Our customers pot small electronic modules with two-part resin that they weigh and stir by hand. We want to offer them a desktop glue dispensing gantry robot, complete with its own table and a metered supply of both resins.

1. Volume: 150 systems a year.
2. The needle covers 300 x 300 x 100 mm above the work holder, at 300 mm/s level and 100 mm/s upright, and places within 0.5 mm.
3. It carries 5 kg of work, and 3 kg on the upright axis beyond the dispensing head.
4. The first job is a housing 37.5 x 45.5 mm, 6 mm corner radius, 30 mm tall: at least 18 a load. Work holders are exchanged by hand and return to their place.
5. Mixing ratio by volume is set from 1:1 to 10:1, within 3%. Output at 1:1 is 8 cm³/s with resins of 1 Pa s, and 1.5 cm³/s with 5 Pa s.
6. Stock: 18 litres of each resin, kept at up to 45 °C, and 4.5 litres of cleaning solvent. Filling height is at most 1,400 mm.
7. The resins meet only where cured resin can be thrown away or cleaned off by hand. The needle doesn't drip between shots.
8. The installation fits 1,850 wide, 1,200 deep and 1,650 mm high.
9. Dry mass is at most 280 kg. One person can roll the resin supply away for cleaning; in use it stands firm.
10. Site services: 220 V, 50 Hz, one 16 A circuit; shop air at 6 to 8 bar.
11. The mains switch can be locked off. A stop button at the resin supply and one at the robot each cut all drives and heaters; the head then drops 10 mm at most.
12. We have sheet-metal, welding, machining and assembly shops, and regular suppliers of castings, mouldings, extrusions, spinnings, rubber, gears, electronics and finishes.

---

**Two machines with one hose bundle**

Two stocks of 18 litres weigh over 40 kg, so they can't ride on or above the robot. They go into a cabinet 850 mm wide beside a table 780 mm wide, and thin hoses lead to the head. Side by side the two take about 1,650 mm.

**Move the tray, not the bridge**

The three motions can be split in two ways. A travelling bridge leaves the work at rest, but it moves bridge, columns, head and payload, an estimated 22 kg. At 2.5 m/s² that is 55 N before friction. A travelling tray moves about 3.5 kg plus 5 kg of work: 8.5 x 2.5 = 21 N. The tray wins. Its price is depth: 300 mm of plate plus 302 mm of travel sweeps 602 mm, which the 1,060 mm table takes.

The bridge is a closed profile, 100 mm high and 95 mm deep, on two columns of 32 x 110 mm. Its underside clears the fixture by 201 mm.

**One belt axis in three lengths**

A screw of 5 mm lead would have to turn at 300 / 5 x 60 = 3,600 rpm, where a stepper has little torque left. A 20-tooth pulley on a 3 mm belt moves 60 mm a turn, so 300 mm/s needs only 300 rpm. A full step of a 200-step motor is then 0.3 mm, which the driver divides; that suits potting, not fine placing.

All axes share the carriage, belt clamp, idler and two 15 mm rails set 60 mm apart. The upright axis could use a screw, but keeping the belt keeps these pieces common. It then needs a brake.

**What each axis has in hand**

The pulley's radius is 9.55 mm. I rate the motors at half their holding torque.

- Tray and cross axis: 0.6 N m / 9.55 mm = 63 N. The cross axis moves 12 kg with payload: 30 N at 2.5 m/s², and about 16 N of drag, 46 N in all.
- Upright axis: 0.95 N m / 9.55 mm = 99 N. Head and payload take 80 N, 1 m/s² takes 9 N and drag 5 N: 94 N. This is the tightest drive.
- Brake: 2.8 N m against 80 N x 9.55 mm = 0.76 N m.
- Guides: head, payload and Z unit pull the bridge's rails forward with about 14 N m. Over 60 mm that is about 230 N a block, against a rating of 6.37 kN.
- Columns: 30 N sideways bends the pair by 30 x 263³ / (24 x 70,000 x 215,000) = 0.002 mm, so the joints matter more. They are dowelled, one pin in a hole and the other in a slot.

Rubber buffers end the travel. An overrun at full speed and drive squeezes them by less than 4 mm, by estimate; the rails run on for 4.6 mm.

**Ratio by speed**

Paired dosing cylinders meter well, but a new ratio means new cylinders. Two gear pumps of 3 cm³ a turn, each with its own stepper and 5:1 reducer, change ratio by speed alone. At 100 rpm each gives 3 x 100 / 60 = 5 cm³/s. For 10:1 one runs at 100 rpm and the other at 10.

I estimate 13 bar at full flow with 1 Pa s. That asks 1.3 MPa x 3 cm³ / 2π = 0.62 N m, before pump losses, of the 2.7 N m available. Resin of 5 Pa s runs at a fifth of the rate. A pressure switch stops the shot at 18 bar, before the pump's bypass opens at 20.

**Apart until the throwaway tube**

A static mixer has no motor, but at 10:1 it needs more length and pump pressure. A driven element mixes inside a short disposable tube, turned at 3,000 rpm by a 0.4 N m motor. Each resin has its own passage through valve and nose, and they meet at the nose's end, inside the tube.

Each passage is shut by a 6 mm rod on an air cylinder of 25 mm bore. At 5 bar the cylinder gives 245 N; 20 bar of resin on the rod gives 57 N. As a rod closes, its head draws back through the seal and sucks resin in from the needle. Solvent, then air, enter the mix body through a purge valve on each side.

**Tanks that hang in the deck**

Tanks standing on the deck would lift the funnels by about 280 mm, past the filling limit. Hung through it, they put the rims at 1,238 mm. Each holds 21 litres in 2 mm stainless steel. Air at 1.5 bar feeds the pumps, and a safety valve opens at 2 bar: 0.2 MPa x 133 / 2 = 13 MPa in the wall. The spun bottom slopes at only 11° and bears far more at its knuckle; that stress must be worked out before release, and may ask for a steeper cone or thicker sheet. A 500 W band warms each tank.

The cabinet stands on four M16 feet, with its castors 10 mm off the floor. Screwed up, the feet let it down on the castors: about 205 kg filled. Were it all in line with the tanks, a rear wheel would take 205 x 450 / 590 / 2 = 78 kg, of 100 kg rating. A sheet-steel wall and cover part the electrics from the wet side.

**Making 150 a year**

Nothing here repays a mould or press tool. Frames are sawn steel tube, welded. Panels, hoods and brackets are laser-cut and folded. Rail beds, bridge and columns are 6063 extrusions, because their grooves and walls run the full length; only rail seats, holes and the bridge's hatch are machined. One column profile, turned round, serves both sides. Plates and valve bodies are milled from 6061 or 304, spindles and rods turned from 420 and hardened, funnels and tank bottoms spun.

The fixture is 10 mm phenolic with 20 nests of 38 x 46 mm. It lifts off two pins once four knurled hand screws are out; countersunk ones would need a hex key at each exchange. Their heads, 12 mm wide and 7 mm high, stand in recesses 5 mm deep that are open to the fixture's sides and leave the fingers 7 mm round each head.

Motors, pumps, reducers, rails, belts, cylinders, air valves and most controls are bought; the robot's motion card is a board of our own.

**Leads and hoses**

Leads for the cross and upright axes climb the left column into the hollow bridge; those for the upright axis go on through a drag chain. Resin hoses, purge tubes and the mixer's lead share a slit sleeve that slides through a guide on the cross carriage. The robot's electrics sit on a drawer. The whole draws 2,200 W, or 10 A.

**Building and reaching it again**

The cabinet frame is welded and painted, then takes electrics, pumps, tanks, console, panels and doors. Each axis is built on the bench. The tray's bed goes on the base first, then columns and bridge, the upright axis, the valve, and last the leads and drawer. In service the tube comes off by a hand nut, the doors tilt and lift off, and keys reach the Y and Z idlers' lock screws through the covers. The X idler needs the bridge cover off.

**Check against the brief**

1. Volume: met; the processes suit 150 a year.
2. Reach: met, 302 x 302 x 102 mm, with the needle 3 to 105 mm above the fixture. Speeds: met level by the force sums; for the upright axis see 3. Placing within 0.5 mm: to be tested; there are no encoders, so a lost step shows only at the next homing.
3. Payloads: met by the force sums on the tray and cross axis. The upright axis has only 5 N spare, on an estimated head mass and drag: to be tested. The guide blocks of all three axes also take tilting moments, on the upright axis 80 N x 100 mm / 2 = 4 N m each, still to be checked against their maker's table.
4. Load: met, 20 housings. Exchange by hand: met; the holder returns on pins with 0.1 mm play, and its four screws are turned by hand. Their heads end 7 - 5 = 2 mm above the fixture, 1 mm below the needle's lowest place, and stay about 10 mm from the nearest housing.
5. Ratio range: met. Ratio within 3%: to be tested; no flow meter watches the pumps. Output: 10 and 2 cm³/s by calculation, to be tested.
6. Stock: met, 21 and 5 litres. Filling height: met, 1,238 mm. 45 °C: to be tested; the hoses are unheated.
7. Separation: not met. The nose's end and spindle tip are wiped at a tube change, but each closing rod sucks back about 70 mm³, which can draw mixed resin up to 9 mm into the nose's passages; they must be flushed before a pause, which a sudden stop prevents. Two spare noses, with seal and O-rings, come with each system: four screws free the nose, and one with cured resin is thrown away. The back-up ring can choke the flow before the seal shuts and so add to the 70 mm³, so a trial must show that no mixed resin gets past the nose's 26 mm. Dripping: to be tested.
8. Size: met without the guard, 1,650 x 1,060 x 1,460 mm, and 1,120 deep with both doors tilted; with the guard, to be checked, its door open too.
9. Mass: 220 kg by estimate without guard and clamp, to be weighed with them. Rolling: to be tested; the lines in the sleeve and the robot's two cords must come off first. Standing firm: met, on four feet with the castors 10 mm off the floor.
10. Services: met, 10 A of 16 A, and air set to 5 bar.
11. Lock and stops: met; the isolator takes a padlock, and either stop button opens one loop that cuts all seven motors and both heaters. Drop: not shown yet. From 100 mm/s down, an assumed 20 ms of brake delay costs 4 mm and braking 1.7 mm, but 30 ms would make it 10.4 mm in all. The delay from button to brake must be measured, and a faster brake or relay fitted if it is too long. The brake acts through the belt, so a torn belt lets the head fall to its buffer. A clamp that grips the upright axis's rail whenever power is off must hold the head itself; its mass may use up the 5 N spare in point 3, which would call for a stronger motor, and it needs a longer rail, as guide block and travel take 59 + 102 = 161 of the 170 mm.

Three limits remain. The robot has no enclosure, so as drawn each site must guard it. We must supply a guard on the table instead, whose door cuts all drives, the mixer's and pumps' too, when opened. The robot's stop button, keys and pendant must move outside it. Nothing is rated for explosive vapour, so the solvent must be non-flammable; which one the customers use is still to be asked. The drip tray holds 2.7 litres, enough for leaks but not for a burst tank. That stays open: it takes a tray for 21 litres, here or on the customer's floor.

The model that follows doesn't have the guard, the clamp and the longer rail yet, and its stop button, keys and pendant still have to be moved. Next:

1. Draw guard and clamp, and check them against points 3, 8, 9 and 11. No system is released without both.
2. Let resin cure in a nose, see how far up it reaches, and change the nose. Release waits for this too.
3. Work out the stress at the knuckle of the tank bottoms, and change cone or sheet if it is too high, also before release.

design.py (build123d, millimetres) builds the pieces and their assembly, and ends with product, the parts list, where each made piece names the folder of its shop programs. Its other words: bodies: what moves as one, the first standing still; joins: how the copies of a body hold; joints: a tree, each at 0 in the pose drawn; stops: copies that meet at the end of a range; couples: gears, screws, belts and cables; cables: drawn only; order: each copy with the way it comes from, and how far; show: about six seconds of the product at work; carries: the load of its use; yearly: how many are made in a year; spec: the ratings, loads, sizes and flows of such a product; drives: what moves each axis; tools: tool points with their payload. Part 1 of 6:

FILE: design.py
"""Two-component potting system: metering cabinet, table, and a 300 x 300 x 100 benchtop gantry with a dynamic mixing valve."""

import math
from contextlib import contextmanager
from functools import cache

from build123d import *


UP, DOWN, RIGHT, LEFT, BACK, FRONT = (0, 0, 1), (0, 0, -1), (1, 0, 0), (-1, 0, 0), (0, 1, 0), (0, -1, 0)
CUT = Mode.SUBTRACT


def both(size, middle=0):
    return middle - size, middle + size


def grid(xs, ys):
    return [(x, y) for x in xs for y in ys]


def ring(diameter, count, start=0):
    angles = [math.radians(start + 360 * k / count) for k in range(count)]
    return [(diameter / 2 * math.cos(a), diameter / 2 * math.sin(a)) for a in angles]


# ---------------------------------------------------------------- sizes: standards
PITCH = {3: 0.5, 4: 0.7, 5: 0.8, 6: 1, 8: 1.25, 10: 1.5, 16: 2}
CLEAR = {3: 3.4, 4: 4.5, 5: 5.5, 6: 6.6, 8: 9, 16: 17.5}
COUNTERBORE = {3: 6, 4: 8, 5: 10}
G1_8, G1_4, G3_8, G1_2, G1 = 9.728, 13.157, 16.662, 20.955, 33.249  # ISO 228 pipe threads
PITCH |= {G1_8: 0.907, G1_4: 1.337, G3_8: 1.337, G1_2: 1.814, G1: 2.309, 22: 1.5, 24: 1.5, 30: 1.5, 32: 1.5}
THIN, SHEET, BRACKET_T, STAY_T = 1.5, 2, 3, 4  # the sheet gauges; every bend has an inside radius of one thickness
MOTOR_SIDE, MOTOR_L, MOTOR_FLANGE, MOTOR_PILOT, MOTOR_SHAFT = 56.4, 56, 5, 38.1, 8  # NEMA 23
MOTOR_HOLES = grid(both(23.57), both(23.57))  # NEMA 23
PILOT_BORE = MOTOR_PILOT + 0.1
Z_MOTOR_L, BRAKE_L, BRAKE_HOLES = 76, 39, ring(48, 3, 90)
SOCKET_BACK, PLUG_END, SWITCH_PLUG = 12, MOTOR_SIDE / 2 + 6, (-6.5, 11)  # keyed plugs in the sockets of motors, brake and home switches
SUPPLY_HOLES, DRIVER_HOLES, FAN_HOLES = grid(both(75), both(25)), grid(both(56), [0]), grid(both(25), both(25))
SOLENOID_HOLES, SOLENOID_PORTS = grid(both(9), [0]), (-20, -8, 14)
STEM_D, STEM_L = 7, 5  # where a cap or knob sits in its body
STEM = [(0, -STEM_L), (STEM_D, -STEM_L), (STEM_D, 0)]
INLET_PINS = [(-7, 3), (0, 7), (7, 3)]  # IEC 60320 C14
RIVET_HOLE, RIVET_HEAD, RIVET_L, RIVET_THREAD = 7, 7.9, 9.8, 5.5  # blind rivet nut M5 with reduced head, as set
CLINCH = {3: (4.2, 6.3, 1.5), 4: (5.4, 7.9, 2), 5: (6.4, 8.7, 2), 6: (8.7, 11, 4)}  # self-clinching nuts: hole, body, height
CLINCH_HOLE = {size: sizes[0] for size, sizes in CLINCH.items()}
STUD_D, PLUG_HEAD = 4, 5  # flush-head stud M4; ribbed tube insert
CASE_HOLES, AIR_SWITCH_HOLES = grid(both(34), [0]), grid(both(19), [0])
CASTOR_HOLES = grid(both(30.75), both(25.75))
LEAD_IN, PIN_D, PIN_DEEP = 0.4, 4, 6  # the chamfer of a fitted bore; dowels 4 x 10 are pressed to the floor of holes 6 deep
PIN_FLOAT = 1  # of two dowels, one enters a hole and the other a slot this much longer, in line with both
EDGE_BREAK, RIM_BREAK = 0.3, 0.2  # on panels too large and spun rims too thin to tumble; 0 gives the piece as cut

# ---------------------------------------------------------------- sizes: the three belt axes (x along the travel, z up from the rails' seat)
TRAVEL_XY, TRAVEL_Z = 302, 102  # between the buffers
BED_W, BED_T, BED_LIP, LIP_T = 100, 7, 15, 3
GROOVE_W, GROOVE_D, SHOULDER_H = 41, 2, 3.5
RAIL_Y, RAIL_W, RAIL_H, RAIL_PITCH, RAIL_XY, RAIL_Z, RAIL_FLOAT = 30, 15, 10, 40, 370, 170, 0.5  # miniature profile rail 15
BLOCK_L, BLOCK_TOP, BLOCK_HOLES = 58.8, 16, grid(both(12.5), both(12.5))
CARRIAGE_L, CARRIAGE_FLOOR, CARRIAGE_TOP, EAR_W = 60, 26, 35, 9
EAR_HOLES, EAR_PINS = grid(both(23), both(45.5)), grid([0], both(45.5))
COVER_W, COVER_TOP, END_T = 80, 29, 6
END_HOLES, TAB_HOLES, END_NOTCHES, NOTCH_D = grid(both(42.5), [-1.5]), grid(both(44), [20.5]), grid(both(BED_W / 2), [9]), 7  # across, up
BELT_PITCH, BELT_W, BELT_Z, BELT_BACK, BELT_LAND, BELT_TOOTH = 3, 15, 12.5, 0.8, 0.38, 1.15  # HTD 3M
PULLEY_TEETH, PULLEY_HUB, PULLEY_FLANGE, PULLEY_FACE = 20, 7.5, 1.2, 16.2
PULLEY_R = PULLEY_TEETH * BELT_PITCH / (2 * math.pi)
PULLEY_SCREWS = ((RIGHT, 7.5), (BACK, 8))  # one on the flat, one across it: the way, and its head from the axis
CLAMP_L, CLAMP_LOW, CLAMP_HEEL, CLAMP_TOP, CLAMP_SCREWS, CLAMP_HOLES = 49, -1.5, 4, 22.5, grid((-18, 0, 18), [1.5]), grid(both(15), [-2])
CLAMP_FACE, CLAMP_BACK, BELT_WAY = BELT_LAND - PULLEY_R, -PULLEY_R - BELT_BACK, (-12.5, 14)
CLAMP_GROOVES, TOOTH_W, TOOTH_DEEP = [(k - 7.5) * BELT_PITCH for k in range(16)], 2, 1.2  # eight teeth for each end of the belt
SLIDER_T, SLIDER_SLOTS, TENSION_Z, IDLER_TO_END = 4.5, grid([10], both(15)), 8, 30
SLIDER_X, SLIDER_H, SLIDER_SLOT_L = (-9, 19, 26), 15, 9
ROLLER_L, ROLLER_FLANGE, ROLLER_BORE, AXLE_COLLAR = PULLEY_FACE + 2 * PULLEY_FLANGE, 23, 11, 0.7
BEARING_D, BEARING_W, AXLE_D, AXLE_FOOT, CLIP_D, CLIP_W = 13, 5, 6, 8, 4, 0.75  # bearing 686 and DIN 6799 clip
SENSOR_X, SENSOR_HOLES, SENSOR_WAY, FLAG_HOLES, FLAG_Z, FLAG_L = -4, both(9.5), (-22, -31), (-24, -17), 21, 22  # from the motor
BUFFER_D, BUFFER_L, BUFFER_Z, STOP_L, STOP_W, STOP_T, STOP_SCREWS = 15, 10, 19, 25, 14, 6, grid((11, 19), [0])
KEY_WAY_D = 6  # the key reaches the idler's lock screws through the covers and the Z slide
BED_SCREW_Y, SENSOR_WAY_D = 14, 5.5
CLAMP_ACCESS = 7.5  # the X belt's clamp is unscrewed through the Z bed and X plate
Y_BED_FRONT, Y_BED_SCREWS = -279, grid((-255, -20, 140), both(BED_SCREW_Y))
Z_BED_TOP, Z_BED_SCREWS = -126, grid((15, 105), both(BED_SCREW_Y))
IDLER_XY, IDLER_Z = 195, 130


def motor_x(travel):
    return -(travel / 2 + 44)


def stop_places(travel):
    """The angles that back the buffers; x points away from the carriage."""
    return [at(side * ((travel + CARRIAGE_L) / 2 + BUFFER_L), RAIL_Y, along=(side, 0, 0)) for side in (-1, 1)]


def rail_holes(length):
    count = length // RAIL_PITCH
    return [RAIL_PITCH * (k - (count - 1) / 2) for k in range(count)]


# ---------------------------------------------------------------- sizes: gantry (from the base's underside, midway across and near its front)
GANTRY_X, FOOT_H = 432, 20
BASE_W, BASE_H, SIDE_T, DECK_T = 450, 120, 10, 6
BASE_BACK, FLOOR_T = 575, 3
BASE_NOSE = [(3, BASE_H), (-41, 76), (-41, 53), (-30, 42), (-30, 0)]  # y, z
DECK_Z, DECK_FRONT = BASE_H - THIN - DECK_T, 5
SIDE_X = (BASE_W - SIDE_T) / 2
FLOOR_SCREWS, DECK_SCREWS, REAR_SCREWS = (10, 190, 370, 550), (45, 210, 375, 540), (25, 90)
BASE_COVER_SCREWS = grid(both(208), (16, 290, 560))
REAR_FEET = grid(both(200), [530])  # close to the sides, which carry the columns
GANTRY_FEET = grid(both(165), [30]) + REAR_FEET
BASE_BUTTONS, BASE_STOP_X, ROCKER_X, PLUG_X, FRONT_ROW_Z = (-15, 45, 165), 105, 128, -137, 21
BASE_SUPPLY, BASE_DRIVERS, CARD_AT, BASE_RELAY = (140, 390), [(-130, 290), (-130, 385), (-10, 385)], (-125, 150), (130, 180)
CARD_L, CARD_W, CARD_T, CARD_HOLES, SPACER_H = 150, 110, 1.6, grid((-70, 0, 70), both(50)), 10
CARD_PLUGS = {"X drive": (-55, 44), "Y drive": (-36, 44), "Z drive": (-17, 44), "link": (18, 44), "brake": (38, 44), "valve": (52, 44), "pendant": (-55, -44),
              "keys": (-40, -44), "purge": (-24, -44), "stop": (-11, -44), "X home": (13, -44), "Z home": (26, -44), "Y home": (39, -44), "supply": (55, -44)}
INLET_X, LINK_X, REAR_ROW_Z, EARTH_AT = 150, -130, 68, (165, 60)
BASE_FUSES, REAR_EARTH, COVER_EARTH = (130, 230), (80, 90), (42, 17)
DRAWER_W, DRAWER_FRONT, DRAWER_Z, DRAWER_LIP, DRAWER_SCREWS, DRAWER_EARTH = 426, 85, 16, 36, grid((-180, 0, 180), [28]), (110, 540)
COLUMN_W, COLUMN_D, COLUMN_Y, COLUMN_FOOT, COLUMN_WALL, ACCESS_D, WAY_D = 32, 110, 410, 8, 4, 11, 24
TAPPED_WALL = 6  # a column's outer wall gives M4 one and a half diameters of thread
COLUMN_SCREWS, COLUMN_DOWELS, COLUMN_WAY = grid((429, 501), (30, 90)), grid([465], (22, 100)), (465, 60)  # y, z
CAP_SCREWS = grid([12], both(51))
BRIDGE_Z, BRIDGE_SEAT, BRIDGE_WALL = 433, 440, 4
BRIDGE_TOP, BRIDGE_DEEP = BRIDGE_Z + BED_W / 2, COLUMN_Y + COLUMN_D - BRIDGE_SEAT
BRIDGE_PORTS, BRIDGE_PINS = grid(both(42), (-15, -68)), grid(both(43), [-25])
BRIDGE_COVER_SCREWS = grid(both(248), both(17))
HATCH_X, HATCH_L, HATCH_W, HATCH_R, HATCH_SCREWS = -197, 74, 62, 3.5, grid([48], both(25)) + [(62, 0)]
CHAIN_Y, CHAIN_W, CHAIN_H, CHAIN_START, CHAIN_LOOP, CHAIN_LINK, CHAIN_ANCHOR_L = 490, 38, 20, -160, 104, 25, 112
CHAIN_HOLES, TRAY_SCREWS, BRIDGE_WAY_X, BRIDGE_WAY_D = grid([-10], both(7)), (-130, 40, 205), -198, 22
HEAD_X, TABLE_Y, HEAD_UP = -8, -75, 45
NOZZLE_Y, Z_MIDDLE, X_PLATE_T, X_PLATE_H = 290, 493, 8, 116
Z_SEAT = BRIDGE_SEAT - CARRIAGE_TOP - X_PLATE_T - BED_T
HOOD_W, HOOD_DEEP, HOOD_TOP, HOOD_LOW, HOOD_SCREWS = 70, 122, -127, -63, grid((-108, -72), both(43.5))
PLATE_W, PLATE_D, PLATE_T, FIXTURE_T = 270, 300, 10, 10
FIXTURE_SCREWS, FIXTURE_PINS = grid(both(126), both(70)), grid(both(126), [110])
HAND_SCREW_D, HAND_SCREW_H, HAND_ROOM = 12, 7, 26  # the heads end 2 above the fixture, the needle stops at 3
WORK_PLATE_PINS = [(y, x) for x, y in EAR_PINS]
PIN_FIT, PIN_SLOT_L, FINGER_D, FINGER_NOTCHES = 6.1, 8, 60, grid(both(PLATE_W / 2 + 20), [0])  # the fixture lifts off a hole and a slot
NEST_X, NEST_Y, NEST_W, NEST_L, NEST_R, NEST_DEEP, RUNNEL_W = (-98, -49, 0, 49, 98), (-111, -37, 37, 111), 38, 46, 6, 5, 21
BOX_W, BOX_H, BOX_Z = 72, 196, 375
BOX_ROW_X, BOX_GAUGE_Z, BOX_KNOB_Z, BOX_BUTTON_Z = 34, 60, -5, -66
BOX_SCREWS, BOX_LID_SCREWS, BOX_VALVE, BOX_WAY_Z = grid(both(36), both(84)), both(30), (36, -35), 40
GAUGE_HOLES = ring(53, 3, 90)
LID_PULL, PULL_CUT = (20, 20), (24, 44)
BOX_SWITCH_Z = -42
BOX_SWITCH_HOLES = [(y, BOX_SWITCH_Z + x) for x, y in AIR_SWITCH_HOLES]
FILTER_OUT, FILTER_SCREWS, GANTRY_FILTER_Z = 28, grid(both(26), [48]), 175
PENDANT_Z, PENDANT_PLATE_T, PENDANT_SCREWS, PENDANT_PEGS, HOOK_SCREWS = 352, 6, grid(both(34), (-112, 100)), grid([7], (-50, 80)), grid([-44.5], (-18, -6))

# ---------------------------------------------------------------- sizes: valve (from the nozzle's axis at the height of the rods)
VALVE_Z, VALVE_BACK, SLIDE_T, SLIDE_LOW, SLIDE_TOP, VALVE_PLATE_TOP = 477, 53, 6, -131, 95, 28
SLIDE_Z = Z_MIDDLE + HEAD_UP - VALVE_Z
SLIDE_PINS = [(y, SLIDE_Z + x) for x, y in EAR_PINS]
VALVE_PLATE_SCREWS, BODY_SCREWS, STAY_SCREWS = grid(both(44), (-96, -50, 10)), grid(both(15), both(10)), grid([15], (52, 78))
VALVE_SLOTS, VALVE_SLOT_L, VALVE_SLOT_W = grid(both(15), [-88]), 64, 7
VALVE_PLATE_PINS, STACK_PINS, STAND_PINS = grid(both(44), [-5]), [(-34, -7), (34, 7)], grid(both(22.5), [0])
BODY_W, BODY_H, BODY_FRONT, FLUID_L, SEAL_PLATE_L = 80, 40, 28.5, 36, 22
ROD_X, ROD_D, STROKE, PASSAGE_X, PASSAGE_D = 20, 6, 10, 7.2, 3.2
TIE_Z, CYLINDER_L, CYLINDER_HOLES, CYLINDER_PORTS = both(7), 33, grid(both(14), both(14)), (7, 26)
ROD_WAIST, WAIST_D, ROD_L = (32, 35, 42, 45), 3.5, 56  # shut, the head stands 2.5 past the lip; open, 2 clear of the back-up ring
ROD_SEAL_D, ROD_SEAL_W, BACK_UP_T, BUSH_D, ROD_BUSH_L, CYLINDER_BOSS = 12, 4, 1.5, 8, 5, 17
PORT_RING, NOSE_RING, RING_SQUEEZE = (13, 1.5), (3.5, 1), 0.24  # O-rings: bore, cord
STAND_H, MIXER_MOTOR_L, STAND_WINDOW = 57, 109, (34, 43, 8.5, 40.5)  # the window: width, height, corner, depth
STAND_HOLE, PILOT_DEEP, SPINDLE_D, SPINDLE_ENDS, SPINDLE_FLAT = 10, 2, 4, (-78, 33), (1.5, 8)  # the flats: from the axis, length
SPINDLE_SEAT, SPINDLE_HEAD = SPINDLE_D + 0.005, 5  # k5, pressed into its bearing up to the head's shoulder
DETENT_D, DETENT, SPINDLE_BUSH_L = 3.2, (4.5, 6.5), 8  # the groove that the element clicks into, from the spindle's tip
BEARING_RELIEF_D, BEARING_RELIEF_L, BUSH_WAY_D = 10.5, 2, 8.5  # under the spindle's bearing, and on down to its bush
NOSE_ROOT, NOSE_BORE, SEAL_W, NUT_BORE, NUT_RELIEF, BELL_H = 21.8, 5, 3, 13, 24.4, 9
NOSE_D, NOSE_T, NOSE_THREAD, NOSE_L = 42, 10, 24, 22
NOSE_SCREWS = grid(both(10.5), both(12.5))  # no square, so that the passages always meet
CONE_ROOT, CONE_TIP, CONE_L, BELL_D, WEEP_D = 19.9, 19.4, 4, 22.3, 2.5  # the 1:8 cone on which the tube's bell seals
NOSE_PILOT, NUT_D, NUT_ENDS, NUT_GROOVE, GUARD_SCREWS = 1.5, 28, (-12, 8), (-2, 1), grid([0], both(25))
ELBOW_OUT, ELBOW_UP = 21, 68
STAY_TOP, CUFF_AT, SLEEVE_D = 198, (15, -40), 24
CLIP_AXIS, GUIDE_Y, GUIDE_H = 22, 445, 40  # the sleeve slides through a second clip, on a post on the motor hood
LUER_THREAD, LUER_PITCH, LUER_LOCK, NEEDLE_TIP = 8, 2.5, (-115, -108.5), -154  # ISO 80369-7

# ---------------------------------------------------------------- sizes: cabinet (from the floor under the middle of its front)
CABINET_W, FRAME_LOW, FRAME_TOP = 850, 118, 844
CABINET_D = 750
TUBE_W, TUBE_D, TUBE_WALL = 60, 40, 2
PAD_L, PAD_W, PAD_T, CASTOR_AT = 190, 130, 8, (140, 80)
CABINET_DECK_T, FOOT_PAD_T = 3, 4
PAN_Z, CABINET_DECK = FRAME_LOW + TUBE_W + SHEET, FRAME_TOP + CABINET_DECK_T
OPENING_W, OPENING_H, OPENING_Z = CABINET_W - 2 * TUBE_W, FRAME_TOP - FRAME_LOW - 2 * TUBE_W, (FRAME_LOW + FRAME_TOP) / 2
DOOR_W, DOOR_H, DOOR_T = 722, 600, 20
LATCH_X, LATCH_Z, LATCH_W, LATCH_H, DOOR_PIN_X, DOOR_PIN_COLLAR, DOOR_GAP = 331, 231, 46, 30, 247, 9, (OPENING_H - DOOR_H) / 2
BOLT_D, BOLT_Y, BOLT_THROW, LATCH_STUDS, LATCH_FLANGE = 8, 11, 8, grid([0], both(24)), 3
DOOR_PIN_Y, DOOR_PIN_D, DOOR_PIN_L, DOOR_TILT, DOOR_STOP_Y = 10, 6, 8, 18, DOOR_T + BUFFER_D / 2  # a door tilts out, then lifts off its pins
PANEL_ROWS, PANEL_HOLE, CABINET_EARTH_X = (-260, 0, 260), 8, 322  # the holes take up 3 of scatter between two welded posts
FRAME_EARTH, SIDE_EARTH_Y, PANEL_EARTH_Z, DOOR_EARTH, CONSOLE_EARTH = (276, 90), 193, 690, (-200, 12), (241, 80)
AIR_SWITCH_AT, REGULATOR_AT, ISOLATOR_AT = (315, 130), (190, 130), (-250, 120)
SWITCH_PLATE_Y, SWITCH_PLATE_W, SWITCH_PLATE_Z, SWITCH_PLATE_ENDS = 148, 720, 570, (-235, 273)
GUARD_DEEP, GUARD_POSTS, GUARD_EARTH, CABINET_FAN = 110, grid(both(345), (-170, 190)), (290, -60), (-300, 200)
GROMMET_HOLE, ENTRY_L, ENTRY_XS, ENTRY_Z, LOW_ENTRY_XS, LOW_ENTRY_Z = 14, 160, (-80, 215), 207, (-165, 35, 235, 276, 315), -208
DIN_RAIL_Z, DIN_RAIL_L, CABINET_SUPPLIES, CABINET_DRIVERS = 125, 600, grid(both(150), [0]), grid((-200, 0, 200), [-130])
DIN_RAIL_SCREWS = grid(both(DIN_RAIL_L / 2 - 10), [DIN_RAIL_Z])
CONSOLE_Z, CONSOLE_L, CONSOLE_SLOPE, CONSOLE_TOP, CONSOLE_BACK = 850, 283, 45, 1047, 250
CONSOLE_SCREWS = grid((-414, -207, 0, 207, 414), (11, 270)) + grid(both(414), [141])
SCREEN_AT, THERMOSTAT_AT, BUTTON_X, BUTTON_ROWS = (211, 154), (-362, 213), 368, (62, 118, 172, 228)
BLANKS = [(-291, 213, 45, 45), (-362, 97, 45, 45), (-291, 97, 45, 45), (-188, 113, 58, 86)]  # x, up the slope, width, height
ROUND_BLANKS, SLIT = grid((-219, -156), [213]), 1.5
BLANK_TAB = 3
CHEEK_SCREWS = grid([368], (70, 160))
TANK_X, TANK_Y = 247, 530
TANK_D, TANK_H, TANK_Z, TANK_CONE, FLANGE_D, FLANGE_T, LID_T = 270, 380, 570, 22, 310, 10, 8
GASKET_T, GASKET_GAP = 3, 2.4  # squeezed by a fifth
LID_BOLTS, LUG_BOLTS, LUG_T = ring(290, 12, 15), ring(350, 4, 45), 4
TANK_EARTHS, SUCTION_L = {side: Rot(0, 0, angle) * Pos(161, 0, LUG_T) * Rot(0, 0, -90) for side, angle in zip("AB", (135, 225))}, 95
LID_GAUGE, LID_AIR, LID_RELIEF, LID_FLOAT, LID_TURN = (120, 0), (-60, 80), (-60, -80), (-100, 0), 30
LID_Z = TANK_Z + TANK_H + GASKET_GAP + LID_T
NECK_D, NECK_L, NECK_SPIGOT, NECK_THREAD, OUTLET_D, OUTLET_L, OUTLET_SPIGOT, OUTLET_THREAD = 38, 28, 30, 15, 28, 15, 22, 12
NECK_BORE, OUTLET_BORE, RELIEF_W = 22, 14, 4
FILL_VALVE_L, OUTLET_VALVE_L, STANDPIPE_L = 74, 55, 88
FUNNEL_D, FUNNEL_H, FUNNEL_CONE, FUNNEL_RIM, FUNNEL_T = 146, 148, 56, 161, 1
FLUSH_Y, FLUSH_TOP, FLUSH_H, FLUSH_BOLTS = 580, 1082, 330, ring(226, 4, 45)
FLUSH_EARTH, LID_RECESS, BAND_Z, BAND_H, FLOAT_L = Rot(0, 0, 225) * Pos(99, 0, LUG_T) * Rot(0, 0, 90), 18, TANK_Z + 2, 80, 300  # the float ends above the band
GLAND_AT, DECK_WAY = (40, 310), (-30, 310)
PUMP_Y, PUMP_UP, PUMP_STAND, PUMP_WALL = TANK_Y - 65, 85, (110, 120, 80), 6
PUMP_RISER, PUMP_DRAIN, TEE_L = PUMP_UP - PUMP_STAND[1] // 2, 21, 36  # all three pumps reach out over the drip tray
PUMP_HOLES, REDUCER_HOLES, PUMP_FEET, PUMP_L, REDUCER_L = grid(both(32), both(22)), grid(both(32), both(32)), grid(both(26), (-21, 1)), 50, 50
JAW_SCREWS, BEAM_SCREWS = ((6, -16), (5, 16)), ((SPINDLE_FLAT[0], 5), (3.5, 20))  # set screws of the couplings: the flat from the axis, z
TRAY_W, TRAY_D, TRAY_H, TRAY_Y = 640, 230, 20, TANK_Y + 60  # 2.7 litres
FLUSH_PUMP_AT, FLUSH_PUMP_HOLES, CABINET_SOLENOIDS = (0, 467), grid(both(32), (-42, 2)), grid([340], (230, 350, 470))  # air for tank A, tank B and the purge
WALL_GLANDS = grid((625, 665), [716])  # y, z: the link and the mains cord of the gantry
CABINET_FILTER, JUNCTION_AT, JUNCTION_SCREWS, JUNCTION_WAY = (400, 371), (205, 176), grid(both(30), [25]), (0, 25)  # y, z

# ---------------------------------------------------------------- sizes: table
BENCH_X, BENCH_Y, BENCH_H, BENCH_W, BENCH_D = 405, 360, 700, 780, 1060
BOARD_T, MAT_T, LEG, LEG_X, LEG_Y, STRETCHER_Z = 15, 2, 60, 275, 320, 232
BENCH_RAIL_H, BENCH_SCREWS = 30, both(180)
LEG_H = BENCH_H - BOARD_T - MAT_T


# ---------------------------------------------------------------- places and features
def at(x=0, y=0, z=0, up=UP, along=None):
    """A place whose z points along up, and whose x along along."""
    return Location(Plane((x, y, z), along or (BACK if abs(up[0]) == 1 else RIGHT), up))


def radial(way, radius, z):
    return at(way[0] * radius, way[1] * radius, z, way)


def on(points, z=0, up=UP, origin=(0, 0)):
    return [at(origin[0] + x, origin[1] + y, z, up) for x, y in points]


def block(xs, ys, zs, mode=Mode.ADD):
    with Locations((sum(xs) / 2, sum(ys) / 2, sum(zs) / 2)):
        Box(abs(xs[1] - xs[0]), abs(ys[1] - ys[0]), abs(zs[1] - zs[0]), mode=mode)


def slab(width, height, zs, corner=0, places=((0, 0),), plane=Plane.XY, mode=Mode.ADD):
    with BuildSketch(plane.offset(zs[0])) as outline:
        with Locations(*places):
            RectangleRounded(width, height, corner) if corner else Rectangle(width, height)
    extrude(outline.sketch, amount=zs[1] - zs[0], dir=plane.z_dir, mode=mode)


def prism(points, zs, plane=Plane.XY, mode=Mode.ADD):
    with BuildSketch(plane.offset(zs[0])) as outline:
        Polygon(*points, align=None)
    extrude(outline.sketch, amount=zs[1] - zs[0], dir=plane.z_dir, mode=mode)


def slots(length, width, places, zs, angle=0, plane=Plane.XY, mode=CUT):
    with BuildSketch(plane.offset(zs[0])) as outline:
        with Locations(*places):
            SlotOverall(length, width, rotation=angle)
    extrude(outline.sketch, amount=zs[1] - zs[0], dir=plane.z_dir, mode=mode)


def rod(diameter, zs, places=(Location(),), mode=Mode.ADD):
    with Locations(*[place * Pos(0, 0, sum(zs) / 2) for place in places]):
        Cylinder(diameter / 2, abs(zs[1] - zs[0]), mode=mode)


def hexagon(flats, zs, place=Location(), mode=Mode.ADD):
    with BuildSketch(Plane(place).offset(zs[0])) as outline:
        RegularPolygon(flats / 2, 6, major_radius=False)
    extrude(outline.sketch, amount=zs[1] - zs[0], mode=mode)


def turned(points, places=(Location(),), mode=Mode.ADD):
    """Revolves an outline of (diameter, z) about z."""
    with BuildPart() as body:
        with BuildSketch(Plane.XZ):
            Polygon(*[(d / 2, z) for d, z in points], align=None)
        revolve(axis=Axis.Z)
    with Locations(*places):
        add(body.part, mode=mode)


def drill(diameter, places, depth):
    rod(diameter, (-depth, 0), places, CUT)


def tap(size, places, depth):
    """A blind thread; its core hole runs three pitches further."""
    drill(size, places, depth)
    drill(round(size - PITCH[size], 1), places, depth + 3 * PITCH[size])


def ream(diameter, places, depth):
    """An H7 bore with a lead-in."""
    turned([(0, 0), (diameter + 2 * LEAD_IN, 0), (diameter, -LEAD_IN), (diameter, -depth), (0, -depth)], places, CUT)


def pin_hole(places):
    """A blind dowel hole; its drilling runs on past the reamer."""
    ream(PIN_D, places, PIN_DEEP)
    drill(PIN_D - 0.2, places, PIN_DEEP + 1)


def pin_slot(diameter, hole, slot, depth):
    """A dowel slot with a lead-in, in line with the other dowel's hole."""
    plane = Plane(slot.position, slot.position - hole.position, -Plane(slot).z_dir)
    for width, amount, taper in ((diameter, depth, 0), (diameter + 2 * LEAD_IN, LEAD_IN, 45)):
        with BuildSketch(plane) as outline:
            SlotCenterToCenter(PIN_FLOAT, width)
        extrude(outline.sketch, amount=amount, taper=taper, mode=CUT)


def hole_and_slot(diameter, mouths, depth):
    """For two dowels that are fast in another piece: the hole places this one, and the slot squares it."""
    ream(diameter, mouths[:1], depth)
    pin_slot(diameter, *mouths, depth)


def blind_hole_and_slot(mouths):
    pin_hole(mouths[:1])
    pin_slot(PIN_D, *mouths, PIN_DEEP)


def counterbore(size, places, depth, sink):
    drill(CLEAR[size], places, depth)
    drill(COUNTERBORE[size], places, sink)


def countersink(size, places, depth):
    head = 2.24 * size  # ISO 10642
    turned([(0, 0), (head, 0), (CLEAR[size], (CLEAR[size] - head) / 2), (CLEAR[size], -depth), (0, -depth)], places, CUT)


def ring_seat(size, places):
    bore, cord = size
    drill(bore + 2 * cord, places, cord * (1 - RING_SQUEEZE))


def rivet_seat(places, depth):
    turned([(0, 0), (RIVET_HEAD, 0), (RIVET_HOLE, (RIVET_HOLE - RIVET_HEAD) / 2), (RIVET_HOLE, -depth), (0, -depth)], places, CUT)


def strip(plane, path, thickness, radius):
    """The section of a bent sheet: one face runs along path, and the metal lies to its left."""
    near = [Vector(*point) for point in path]
    lefts = [Vector(0, 0, 1).cross((b - a).normalized()) for a, b in zip(near, near[1:])]
    pairs = list(zip([lefts[0], *lefts], [*lefts, lefts[-1]]))
    far = [point + (a + b) * (thickness / (1 + a.dot(b))) for point, (a, b) in zip(near, pairs)]
    with BuildSketch(plane) as section:
        Polygon(*[(point.X, point.Y) for point in near + far[::-1]], align=None)
        for one, other, (a, b) in list(zip(near, far, pairs))[1:-1]:
            inner, outer = (other, one) if a.cross(b).Z > 0 else (one, other)
            fillet(section.vertices().sort_by_distance(inner)[0], radius)
            fillet(section.vertices().sort_by_distance(outer)[0], radius + thickness)
    return section.sketch


def fold(plane, path, thickness, span):
    extrude(strip(plane.offset(span[0]), path, thickness, thickness), amount=span[1] - span[0], dir=plane.z_dir)


def tray(width, height, depth, thickness):
    """A sheet on z = 0 with its four edges folded up, and open corners."""
    for plane, half, along in ((Plane.XZ, width / 2, height / 2), (Plane.YZ, height / 2, width / 2)):
        fold(plane, [(-half, depth), (-half, 0), (half, 0), (half, depth)], thickness, both(along - 2 * thickness - 0.5))


def break_flat(panel, size, outside=UP):
    """Breaks a flat panel's rim on both faces, and its vents and cut-outs on the outer one. Round holes stay sharp for what is clinched or seated in them."""
    if size:
        inner, outer = panel.faces().filter_by(Axis.Z).sort_by(Axis((0, 0, 0), outside))
        loops = [inner.outer_wire(), outer.outer_wire(), *(wire for wire in outer.inner_wires() if len(wire.edges()) > 1)]
        chamfer([edge for wire in loops for edge in wire.edges()], size)


def break_folded(sheet, size, *ends):
    """Breaks the rim of a sheet that is folded along x; ends: the ways that its free legs point."""
    if size:
        rim = [edge for way in (LEFT, RIGHT, *ends) for edge in sheet.faces().sort_by(Axis((0, 0, 0), way))[-1].edges()]
        chamfer([edge for edge in rim if rim.count(edge) == 1], size)


def break_spun(dish, size):
    if size:
        chamfer(dish.edges().filter_by(GeomType.CIRCLE).sort_by(SortBy.RADIUS)[-2:], size)


def tube(width, height, wall, span, plane=Plane.XY, middle=(0, 0)):
    slab(width, height, span, 2 * wall, [middle], plane)
    slab(width - 2 * wall, height - 2 * wall, span, wall, [middle], plane, CUT)


def fan_grille(x, y, top):
    for offset, length in ((0, 54), (9, 50), (18, 38)):
        slots(length, 5, {(x, y - offset), (x, y + offset)}, (top - SHEET, top))
    drill(CLEAR[4], on(FAN_HOLES, top, origin=(x, y)), SHEET)


# ---------------------------------------------------------------- pieces: the belt axes
BED_HALF = [(BED_W / 2, -BED_T), (BED_W / 2, BED_LIP), (BED_W / 2 - LIP_T, BED_LIP), (BED_W / 2 - LIP_T, SHOULDER_H),
            (RAIL_Y + RAIL_W / 2, SHOULDER_H), (RAIL_Y + RAIL_W / 2, 0), (GROOVE_W / 2, 0), (GROOVE_W / 2, -GROOVE_D)]


def bed_section(hollow=False, stock=0):
    """The extruded section of a bed; the bridge has a box behind it. stock is what the mill takes off the rails' seats."""
    half = [(y - stock * (y == RAIL_Y + RAIL_W / 2), z or stock) for y, z in BED_HALF]
    loose = [(-y - RAIL_FLOAT * (k in (4, 5)), z) for k, (y, z) in enumerate(half)]  # the second rail floats beside its shoulder
    with BuildSketch() as section:
        Polygon(*half, *loose[::-1], align=None)
        if hollow:
            with Locations((0, -BED_T)):
                Rectangle(BED_W, BRIDGE_DEEP - BED_T, align=(Align.CENTER, Align.MAX))
            inner, back = BED_W / 2 - BRIDGE_WALL, BRIDGE_WALL - BRIDGE_DEEP
            side = [(37, back), (37, -63), (inner, -60), (inner, -33), (37, -30), (37, -BED_T)]
            Polygon(*side, *[(-y, z) for y, z in side[::-1]], align=None, mode=CUT)
    return section.sketch


def bed_holes(travel, rail, idler):
    drill(3, on(grid(rail_holes(rail), both(RAIL_Y))), BED_T)
    drill(4, [stop * spot for stop in stop_places(travel) for spot in on(STOP_SCREWS)], BED_T)
    drill(4, on(MOTOR_HOLES, origin=(motor_x(travel), 0)) + on(SLIDER_SLOTS, origin=(idler, 0)), BED_T)
    drill(3, on(grid(SENSOR_HOLES, [-RAIL_Y]), origin=(motor_x(travel) + SENSOR_X, 0)), BED_T)
    drill(SENSOR_WAY_D, on([SENSOR_WAY], origin=(motor_x(travel), 0)), BED_T)
    drill(PILOT_BORE, [at(motor_x(travel))], BED_T)


def open_bed(start, travel, rail, idler, screws):
    end = idler + IDLER_TO_END
    extrude(Plane.YZ.offset(start) * bed_section(), amount=end - start, dir=RIGHT)
    bed_holes(travel, rail, idler)
    countersink(4, on(screws, -GROOVE_D), BED_T)
    tap(4, [at(x, y, z, way) for x, way in ((start, LEFT), (end, RIGHT)) for y, z in END_HOLES], 8)


@cache
def make_y_bed():
    with BuildPart() as bed:
        open_bed(Y_BED_FRONT, TRAVEL_XY, RAIL_XY, IDLER_XY, Y_BED_SCREWS)
    return bed.part


@cache
def make_z_bed():
    with BuildPart() as bed:
        open_bed(Z_BED_TOP, TRAVEL_Z, RAIL_Z, IDLER_Z, Z_BED_SCREWS)
        drill(3, on(HOOD_SCREWS, SHOULDER_H), BED_T + SHOULDER_H)
        drill(CLAMP_ACCESS, on([(Z_MIDDLE - BRIDGE_Z + y, x) for x, y in CLAMP_HOLES]), BED_T)
    return bed.part


@cache
def make_bridge():
    chain_z = BRIDGE_SEAT - CHAIN_Y
    with BuildPart() as bridge:
        extrude(Plane.YZ * bed_section(hollow=True), amount=BASE_W / 2, both=True)
        bed_holes(TRAVEL_XY, RAIL_XY, IDLER_XY)
        tap(5, [at(side * BASE_W / 2, y, z, (side, 0, 0)) for side in (-1, 1) for y, z in BRIDGE_PORTS], 14)
        ream(5, [at(side * BASE_W / 2, y, z, (side, 0, 0)) for side in (-1, 1) for y, z in BRIDGE_PINS], SIDE_T + 1)
        slab(HATCH_L, HATCH_W, (-BRIDGE_DEEP, BRIDGE_WALL - BRIDGE_DEEP), HATCH_R, [(HATCH_X, 0)], mode=CUT)  # the motor's hatch
        drill(3, on(HATCH_SCREWS, -BRIDGE_DEEP, DOWN, (HATCH_X, 0)), BRIDGE_WALL)
        drill(BRIDGE_WAY_D, [at(-BRIDGE_WAY_X, -BED_W / 2, chain_z + 3, FRONT)], BRIDGE_WALL)  # leads to the drag chain
        tap(3, [at(-x, -BED_W / 2, chain_z + 23.5, FRONT) for x in TRAY_SCREWS], 6)
        drill(3, [at(-CHAIN_START - x, -BED_W / 2, chain_z + y, FRONT) for x, y in CHAIN_HOLES], BRIDGE_WALL)
    return bridge.part


def end_plate(tension):
    """x across the bed, y up from the rails' seat."""
    with BuildPart() as plate:
        block(both(BED_W / 2), (-BED_T, COVER_TOP), (0, END_T))
        chamfer(plate.edges().filter_by(Axis.Z).group_by(Axis.Y)[-1], 3)
        drill(CLEAR[4], on(END_HOLES + [(0, TENSION_Z)] * tension, END_T), END_T)
        drill(CLEAR[3], on(TAB_HOLES, END_T), END_T)
        drill(NOTCH_D, on(END_NOTCHES, END_T), END_T)
    return plate.part


@cache
def make_end_plate():
    return end_plate(False)


@cache
def make_tension_plate():
    return end_plate(True)


def axis_cover(start, end, edge_break):
    low, tab_top = BED_LIP + 0.5, COVER_TOP - 4
    with BuildPart() as cover:
        fold(Plane.XZ, [(end, low), (end, COVER_TOP), (start, COVER_TOP), (start, low)], THIN, both(COVER_W / 2))
        for xs in ((start, start + THIN), (end - THIN, end)):
            block(xs, both(BED_W / 2 - 1), (low, tab_top))
            drill(CLINCH_HOLE[3], [at(xs[1], y, z, RIGHT) for y, z in TAB_HOLES], THIN)
        drill(KEY_WAY_D, on(SLIDER_SLOTS, COVER_TOP, origin=(end - IDLER_TO_END, 0)), THIN)
        if edge_break:
            flanks = [edge for y in both(COVER_W / 2) for edge in cover.edges().filter_by_position(Axis.Y, *both(0.1, y))]
            chamfer([edge for edge in flanks if edge.center().Z > tab_top + 0.1], edge_break)
    return cover.part


@cache
def make_y_cover(edge_break=EDGE_BREAK):
    return axis_cover(Y_BED_FRONT, IDLER_XY + IDLER_TO_END, edge_break)


@cache
def make_z_cover(edge_break=EDGE_BREAK):
    return axis_cover(Z_BED_TOP, IDLER_Z + IDLER_TO_END, edge_break)


@cache
def make_bridge_cover(edge_break=EDGE_BREAK):
    with BuildPart() as cover:
        slab(BASE_W + 2 * COLUMN_W, COVER_W, (0, SHEET), 1)
        drill(CLEAR[3], on(BRIDGE_COVER_SCREWS, SHEET), SHEET)
        break_flat(cover, edge_break)
    return cover.part


@cache
def make_motor_hatch():
    with BuildPart() as hatch:
        slab(96, 80, (0, THIN), 3, [(20, 0)])
        slots(44, 4, grid([0], range(-20, 21, 10)), (0, THIN))
        drill(CLEAR[3], on(HATCH_SCREWS, THIN), THIN)
    return hatch.part


@cache
def make_carriage():
    with BuildPart() as carriage:
        block(both(CARRIAGE_L / 2), both(BED_W / 2), (BLOCK_TOP, CARRIAGE_TOP))
        block(both(CARRIAGE_L / 2), both(BED_W / 2 - EAR_W), (CARRIAGE_FLOOR, CARRIAGE_TOP), CUT)  # the cover passes here
        block(both(CARRIAGE_L / 2), BELT_WAY, (BLOCK_TOP, CLAMP_TOP), CUT)  # and the belt here
        for y in both(RAIL_Y):
            counterbore(3, on(BLOCK_HOLES, CARRIAGE_TOP, origin=(0, y)), CARRIAGE_TOP - BLOCK_TOP, CARRIAGE_TOP - BLOCK_TOP - 6.5)
        drill(4, on(EAR_HOLES, CARRIAGE_TOP), CARRIAGE_TOP - BLOCK_TOP)
        pin_hole(on(EAR_PINS, CARRIAGE_TOP))
        countersink(3, on(CLAMP_HOLES, CARRIAGE_FLOOR), CARRIAGE_FLOOR - CLAMP_TOP)
        tap(3, [at(-CARRIAGE_L / 2, y, FLAG_Z, LEFT) for y in FLAG_HOLES], 6)
    return carriage.part


@cache
def make_belt_clamp():
    with BuildPart() as clamp:
        block(both(CLAMP_L / 2), (CLAMP_FACE, 5), (CLAMP_LOW, CLAMP_TOP))
        slots(2 * (CLAMP_TOP - CLAMP_HEEL), TOOTH_W, grid(CLAMP_GROOVES, [CLAMP_TOP]), (-CLAMP_FACE - TOOTH_DEEP, -CLAMP_FACE), 90, Plane.XZ)
        block(both(CLAMP_L / 2), (CLAMP_BACK, CLAMP_FACE), (CLAMP_LOW, CLAMP_HEEL))  # the plate's seat
        tap(3, [at(x, CLAMP_BACK, z, FRONT) for x, z in CLAMP_SCREWS], 8)
        tap(3, on(CLAMP_HOLES, CLAMP_TOP), 10)
    return clamp.part


@cache
def make_clamp_plate():
    with BuildPart() as plate:
        slab(CLAMP_L, CLAMP_TOP - CLAMP_LOW - 0.5, (0, SHEET), 1, [(0, (CLAMP_TOP + CLAMP_LOW - 0.5) / 2)])
        drill(CLEAR[3], on(CLAMP_SCREWS, SHEET), SHEET)
    return plate.part


@cache
def make_home_flag():
    with BuildPart() as flag:
        fold(Plane.XY, [(-FLAG_L, -RAIL_Y - THIN / 2), (0, -RAIL_Y - THIN / 2), (0, FLAG_HOLES[1] + 4)], THIN, both(4.5))
        drill(CLEAR[3], [at(0, y, 0, RIGHT) for y in FLAG_HOLES], THIN)
    return flag.part


@cache
def make_idler_slider():
    with BuildPart() as slider:
        block(SLIDER_X[:2], both(GROOVE_W / 2 - 0.4), (0, SLIDER_T))
        block(SLIDER_X[1:], both(GROOVE_W / 2 - 0.4), (0, SLIDER_H))
        slots(SLIDER_SLOT_L, CLEAR[4], SLIDER_SLOTS, (0, SLIDER_T))
        drill(AXLE_FOOT, [at(z=SLIDER_T)], SLIDER_T)
        drill(4, [at(SLIDER_X[2], 0, TENSION_Z + GROOVE_D, RIGHT)], SLIDER_X[2] - SLIDER_X[1])
    return slider.part


CLIP_Z = AXLE_COLLAR + ROLLER_L + 0.1


@cache
def make_idler_axle():
    spigot = AXLE_FOOT + 0.04  # pressed in flush with the slider's underside
    with BuildPart() as axle:
        turned([(0, -SLIDER_T), (spigot - 0.6, -SLIDER_T), (spigot, 0.3 - SLIDER_T), (spigot, AXLE_COLLAR), (AXLE_D, AXLE_COLLAR),
                (AXLE_D, CLIP_Z + 1.9), (AXLE_D - 0.6, CLIP_Z + 2.2), (0, CLIP_Z + 2.2)])
        turned([(CLIP_D, CLIP_Z), (AXLE_D, CLIP_Z), (AXLE_D, CLIP_Z + CLIP_W), (CLIP_D, CLIP_Z + CLIP_W)], mode=CUT)
    return axle.part


@cache
def make_stop_angle():
    with BuildPart() as angle:
        prism([(0, 0), (STOP_L, 0), (STOP_L, STOP_T), (STOP_T, STOP_T), (STOP_T, STOP_L), (0, STOP_L)], both(STOP_W / 2), Plane.XZ)
        drill(CLEAR[4], on(STOP_SCREWS, STOP_T), STOP_T)
        drill(4, [at(z=BUFFER_Z, up=LEFT)], STOP_T)
    return angle.part


# ---------------------------------------------------------------- pieces: gantry
BASE_SLOPE = at(0, (BASE_NOSE[0][0] + BASE_NOSE[1][0]) / 2, (BASE_NOSE[0][1] + BASE_NOSE[1][1]) / 2, (0, -1, 1))
BASE_FRONT = at(0, BASE_NOSE[-1][0], FRONT_ROW_Z, FRONT)
SIDE_BACK = BASE_BACK - SHEET


@cache
def make_base_floor():
    with BuildPart() as floor:
        block(both(BASE_W / 2), (BASE_NOSE[-1][0] + 2, SIDE_BACK), (0, FLOOR_T))
        drill(CLEAR[4], on(grid(both(SIDE_X), FLOOR_SCREWS), FLOOR_T), FLOOR_T)
        drill(CLINCH_HOLE[6], on(GANTRY_FEET, FLOOR_T), FLOOR_T)
        drill(STUD_D, on([EARTH_AT], FLOOR_T), FLOOR_T)
        slots(70, 5, grid(range(-30, 91, 12), [45]), (0, FLOOR_T), 90)
    return floor.part


@cache
def make_base_drawer():
    """Carries all the electrics. It stands on two skids between the base's sides, and draws out with the rear panel."""
    half, top = DRAWER_W / 2, DRAWER_Z
    with BuildPart() as drawer:
        fold(Plane.XZ, [(half, FLOOR_T), (half, top), (-half, top), (-half, FLOOR_T)], SHEET, (2 * SHEET + 0.5 - SIDE_BACK, -DRAWER_FRONT))
        fold(Plane.YZ, [(DRAWER_FRONT, top - SHEET), (SIDE_BACK, top - SHEET), (SIDE_BACK, DRAWER_LIP)], SHEET, both(half - 10))
        drill(CLEAR[4], on([(y, x) for x, y in SUPPLY_HOLES], top, origin=BASE_SUPPLY), SHEET)
        drill(CLINCH_HOLE[4], [place for driver in BASE_DRIVERS for place in on(DRIVER_HOLES, top, origin=driver)], SHEET)
        drill(CLINCH_HOLE[4], on(CASE_HOLES, top, origin=BASE_RELAY) + on(CASE_HOLES, top, origin=BASE_FUSES), SHEET)
        drill(CLINCH_HOLE[4], [at(x, SIDE_BACK, z, BACK) for x, z in DRAWER_SCREWS], SHEET)
        drill(CLINCH_HOLE[3], on(CARD_HOLES, top, origin=CARD_AT), SHEET)
        drill(STUD_D, on([DRAWER_EARTH], top), SHEET)
    return drawer.part


@cache
def make_base_side():
    """x runs to the rear, y up."""
    with BuildPart() as side:
        prism([(-28, FLOOR_T), (SIDE_BACK, FLOOR_T), (SIDE_BACK, DECK_Z), (-1.5, DECK_Z), (-39, 75), (-39, 54), (-28, 43)], (0, SIDE_T))
        fillet(side.edges().filter_by(Axis.Z).filter_by(lambda edge: edge.center().X < -20 and edge.center().Y > 20), 5.5)
        drill(6, on(COLUMN_SCREWS, SIDE_T), SIDE_T)
        ream(5, on(COLUMN_DOWELS, SIDE_T), SIDE_T)  # its dowels are pressed flush with the inner face, on an anvil
        drill(WAY_D, on([COLUMN_WAY], SIDE_T), SIDE_T)
        tap(4, [at(y, FLOOR_T, SIDE_T / 2, FRONT) for y in FLOOR_SCREWS] + [at(y, DECK_Z, SIDE_T / 2, BACK) for y in DECK_SCREWS], 10)
        tap(4, [at(SIDE_BACK, z, SIDE_T / 2, RIGHT) for z in REAR_SCREWS], 10)
    return side.part


Y_BED_FEET = [(y, NOZZLE_Y + x) for x, y in Y_BED_SCREWS]
Y_MOTOR_AT, MOTOR_WINDOW = (0, NOZZLE_Y + motor_x(TRAVEL_XY)), (72, 72)


@cache
def make_base_deck():
    with BuildPart() as deck:
        block(both(BASE_W / 2), (DECK_FRONT, SIDE_BACK), (0, DECK_T))
        slab(*MOTOR_WINDOW, (0, DECK_T), 4, [Y_MOTOR_AT], mode=CUT)
        slots(70, 16, [COVER_EARTH], (0, DECK_T), 90)  # room for the cover's earth stud
        countersink(4, on(grid(both(SIDE_X), DECK_SCREWS), DECK_T), DECK_T)
        drill(4, on(Y_BED_FEET + BASE_COVER_SCREWS, DECK_T), DECK_T)
    return deck.part

@cache
def make_base_cover(edge_break=EDGE_BREAK):
    with BuildPart() as cover:
        fold(Plane.YZ, [(BASE_BACK, BASE_H), *BASE_NOSE], THIN, both(BASE_W / 2))
        slab(*MOTOR_WINDOW, (BASE_H - THIN, BASE_H), 4, [Y_MOTOR_AT], mode=CUT)
        drill(CLEAR[4], on(Y_BED_FEET + BASE_COVER_SCREWS, BASE_H), THIN)
        drill(STUD_D, on([COVER_EARTH], BASE_H), THIN)
        drill(16.2, [BASE_SLOPE * at(x) for x in (*BASE_BUTTONS, BASE_STOP_X)], THIN)
        slab(28.5, 22, (-THIN, 0), 0, [(ROCKER_X, 0)], Plane(BASE_FRONT), CUT)
        slab(20, 11, (-THIN, 0), 2, [(PLUG_X, 0)], Plane(BASE_FRONT), CUT)  # D-sub 9
        drill(3.2, [BASE_FRONT * at(x) for x in both(12.5, PLUG_X)], THIN)
        break_folded(cover, edge_break, BACK, DOWN)
    return cover.part


@cache
def make_base_rear(edge_break=EDGE_BREAK):
    """Seen from inside."""
    with BuildPart() as rear:
        block(both(BASE_W / 2), (0, BASE_H - THIN), (0, SHEET))
        drill(CLEAR[4], on(grid(both(SIDE_X), REAR_SCREWS) + DRAWER_SCREWS, SHEET), SHEET)
        slab(27.5, 32, (0, SHEET), 2, [(INLET_X, REAR_ROW_Z)], mode=CUT)  # IEC 60320 C14
        drill(CLINCH_HOLE[3], on(grid(both(20, INLET_X), [REAR_ROW_Z]), SHEET), SHEET)
        drill(16.2, [at(LINK_X, REAR_ROW_Z, SHEET)], SHEET)  # GX16
        drill(STUD_D, on([REAR_EARTH], SHEET), SHEET)
        fan_grille(0, REAR_ROW_Z, SHEET)
        break_flat(rear, edge_break, DOWN)
    return rear.part


def column_section(side):
    hollow, middle = COLUMN_W - COLUMN_WALL - TAPPED_WALL, side * (COLUMN_WALL - TAPPED_WALL) / 2
    with BuildSketch() as section:
        RectangleRounded(COLUMN_W, COLUMN_D, 1)
        with Locations(*grid([middle], both(36))):
            RectangleRounded(hollow, 28, 2, mode=CUT)
        with Locations((middle, 0)):
            RectangleRounded(hollow, 38, 2, mode=CUT)
        with Locations(*grid(both(COLUMN_W / 2), both(20.5))):
            Rectangle(2, 3, mode=CUT)  # the lines along both wide faces
    return section.sketch


COLUMN_MIDDLE = COLUMN_Y + COLUMN_D / 2
COLUMN_TOP_SCREWS, COLUMN_TOP_DOWELS = [[(BRIDGE_SEAT - z, BRIDGE_Z + y) for y, z in holes] for holes in (BRIDGE_PORTS, BRIDGE_PINS)]


def column(side):
    def inner(points):
        return [at(-side * COLUMN_W / 2, y - COLUMN_MIDDLE, z, (-side, 0, 0)) for y, z in points]

    def outer(points, origin=(-COLUMN_MIDDLE, 0)):
        return [at(side * COLUMN_W / 2, origin[0] + y, origin[1] + z, (side, 0, 0)) for y, z in points]

    with BuildPart() as post:
        extrude(Plane.XY.offset(COLUMN_FOOT) * column_section(side), amount=BRIDGE_TOP - COLUMN_FOOT)
        drill(CLEAR[6], inner(COLUMN_SCREWS), COLUMN_WALL)
        drill(CLEAR[5], inner(COLUMN_TOP_SCREWS), COLUMN_WALL)
        for pair in (COLUMN_DOWELS, COLUMN_TOP_DOWELS):
            hole_and_slot(5, inner(pair), COLUMN_WALL)
        tap(3, [at(side * x, y, BRIDGE_TOP) for x, y in CAP_SCREWS], 8)
        drill(ACCESS_D, outer(COLUMN_SCREWS + COLUMN_TOP_SCREWS), TAPPED_WALL)  # the screws and their key pass here
        drill(3, [at(x - side * (BASE_W + COLUMN_W) / 2, -COLUMN_D / 2, BRIDGE_Z + z, FRONT) for x, z in BRIDGE_COVER_SCREWS if x * side > 0], 8)
        if side < 0:
            tension = [(BRIDGE_SEAT - TENSION_Z, BRIDGE_Z)]
            drill(WAY_D, inner([COLUMN_WAY, (COLUMN_MIDDLE, BRIDGE_Z)]), COLUMN_WALL)
            drill(CLEAR[4], inner(tension), COLUMN_WALL)
            drill(ACCESS_D, outer(tension + [(COLUMN_MIDDLE, BOX_Z + BOX_WAY_Z)]), TAPPED_WALL)
            drill(4, outer(BOX_SCREWS, (0, BOX_Z)) + outer(FILTER_SCREWS, (0, GANTRY_FILTER_Z)), TAPPED_WALL)
            drill(3, outer(SOLENOID_HOLES, (BOX_VALVE[0], BOX_Z + BOX_VALVE[1])) + outer(BOX_SWITCH_HOLES, (0, BOX_Z)), TAPPED_WALL)
        else:
            drill(4, outer(PENDANT_SCREWS + PENDANT_PEGS + HOOK_SCREWS, (0, PENDANT_Z)), TAPPED_WALL)
    return post.part


@cache
def make_left_column():
    return column(-1)


@cache
def make_right_column():
    return column(1)


@cache
def make_column_cap():
    with BuildPart() as cap:
        slab(COLUMN_W, COLUMN_D, (0, THIN), 1)
        drill(CLEAR[3], on(CAP_SCREWS, THIN), THIN)
    return cap.part


@cache
def make_work_plate():
    with BuildPart() as plate:
        slab(PLATE_W, PLATE_D, (0, PLATE_T), 3)
        counterbore(4, on([(y, x) for x, y in EAR_HOLES], PLATE_T), PLATE_T, 5)
        drill(5, on(FIXTURE_SCREWS + grid((-75, -25, 25, 75), (-125, -75, 75, 125)), PLATE_T), PLATE_T)  # with spare threads for other fixtures
        ream(6, on(FIXTURE_PINS, PLATE_T), PLATE_T)
        hole_and_slot(PIN_D, on(WORK_PLATE_PINS, 0, DOWN), PLATE_T)
        drill(FINGER_D, on(FINGER_NOTCHES, PLATE_T), PLATE_T)
    return plate.part


@cache
def make_fixture():
    floor = (FIXTURE_T - NEST_DEEP, FIXTURE_T)
    with BuildPart() as fixture:
        slab(PLATE_W, PLATE_D, (0, FIXTURE_T), 3)
        slab(RUNNEL_W, PLATE_D, floor, 0, grid(NEST_X, [0]), mode=CUT)
        slab(NEST_W, NEST_L, floor, NEST_R, grid(NEST_X, NEST_Y), mode=CUT)
        slots(2 * HAND_ROOM, HAND_ROOM, [(x + math.copysign(HAND_ROOM / 2, x), y) for x, y in FIXTURE_SCREWS], floor)  # room for the fingers, open to the sides
        drill(CLEAR[5], on(FIXTURE_SCREWS, FIXTURE_T), FIXTURE_T)
        drill(PIN_FIT, on(FIXTURE_PINS[:1], FIXTURE_T), FIXTURE_T)
        slots(PIN_SLOT_L, PIN_FIT, FIXTURE_PINS[1:], (0, FIXTURE_T))
    return fixture.part


@cache
def make_x_plate():
    with BuildPart() as plate:
        slab(BED_W, X_PLATE_H, (0, X_PLATE_T), 2)
        counterbore(4, on(EAR_HOLES, X_PLATE_T), X_PLATE_T, 4.5)
        hole_and_slot(PIN_D, on(EAR_PINS, 0, DOWN), X_PLATE_T)
        drill(CLAMP_ACCESS, on([(x, -y) for x, y in CLAMP_HOLES], X_PLATE_T), X_PLATE_T)
        drill(4, on([(y, Z_MIDDLE - BRIDGE_Z - x) for x, y in Z_BED_SCREWS], X_PLATE_T), X_PLATE_T)
    return plate.part


def head_plate(top):
    prism([(-38, SLIDE_LOW), (38, SLIDE_LOW), (BED_W / 2, SLIDE_LOW + 12), (BED_W / 2, top), (-BED_W / 2, top), (-BED_W / 2, SLIDE_LOW + 12)], (0, SLIDE_T))


@cache
def make_z_slide():
    with BuildPart() as slide:
        head_plate(SLIDE_TOP)
        drill(CLEAR[4], on([(y, SLIDE_Z + x) for x, y in EAR_HOLES], SLIDE_T), SLIDE_T)
        drill(4, on(VALVE_PLATE_SCREWS + STAY_SCREWS, SLIDE_T), SLIDE_T)
        hole_and_slot(PIN_D, on(SLIDE_PINS, 0, DOWN), SLIDE_T)
        ream(PIN_D, on(VALVE_PLATE_PINS, SLIDE_T), SLIDE_T)
        drill(KEY_WAY_D, on(VALVE_SLOTS, SLIDE_T), SLIDE_T)  # in line with the idler's lock screws at Z = -36
    return slide.part


@cache
def make_valve_plate():
    """Seen from behind."""
    with BuildPart() as plate:
        head_plate(VALVE_PLATE_TOP)
        drill(CLEAR[4], on(VALVE_PLATE_SCREWS, SLIDE_T), SLIDE_T)
        hole_and_slot(PIN_D, on(VALVE_PLATE_PINS, SLIDE_T), SLIDE_T)
        countersink(5, on(BODY_SCREWS, SLIDE_T), SLIDE_T)
        slots(VALVE_SLOT_L, VALVE_SLOT_W, VALVE_SLOTS, (0, SLIDE_T), 90)
    return plate.part


HOOD_CHAIN_HOLES = [(x - 5, Z_SEAT + BED_T - CHAIN_Y + y) for x, y in CHAIN_HOLES]
HOOD_POST = at(HOOD_TOP, CUFF_AT[0], Z_SEAT + BED_T - GUIDE_Y, LEFT)
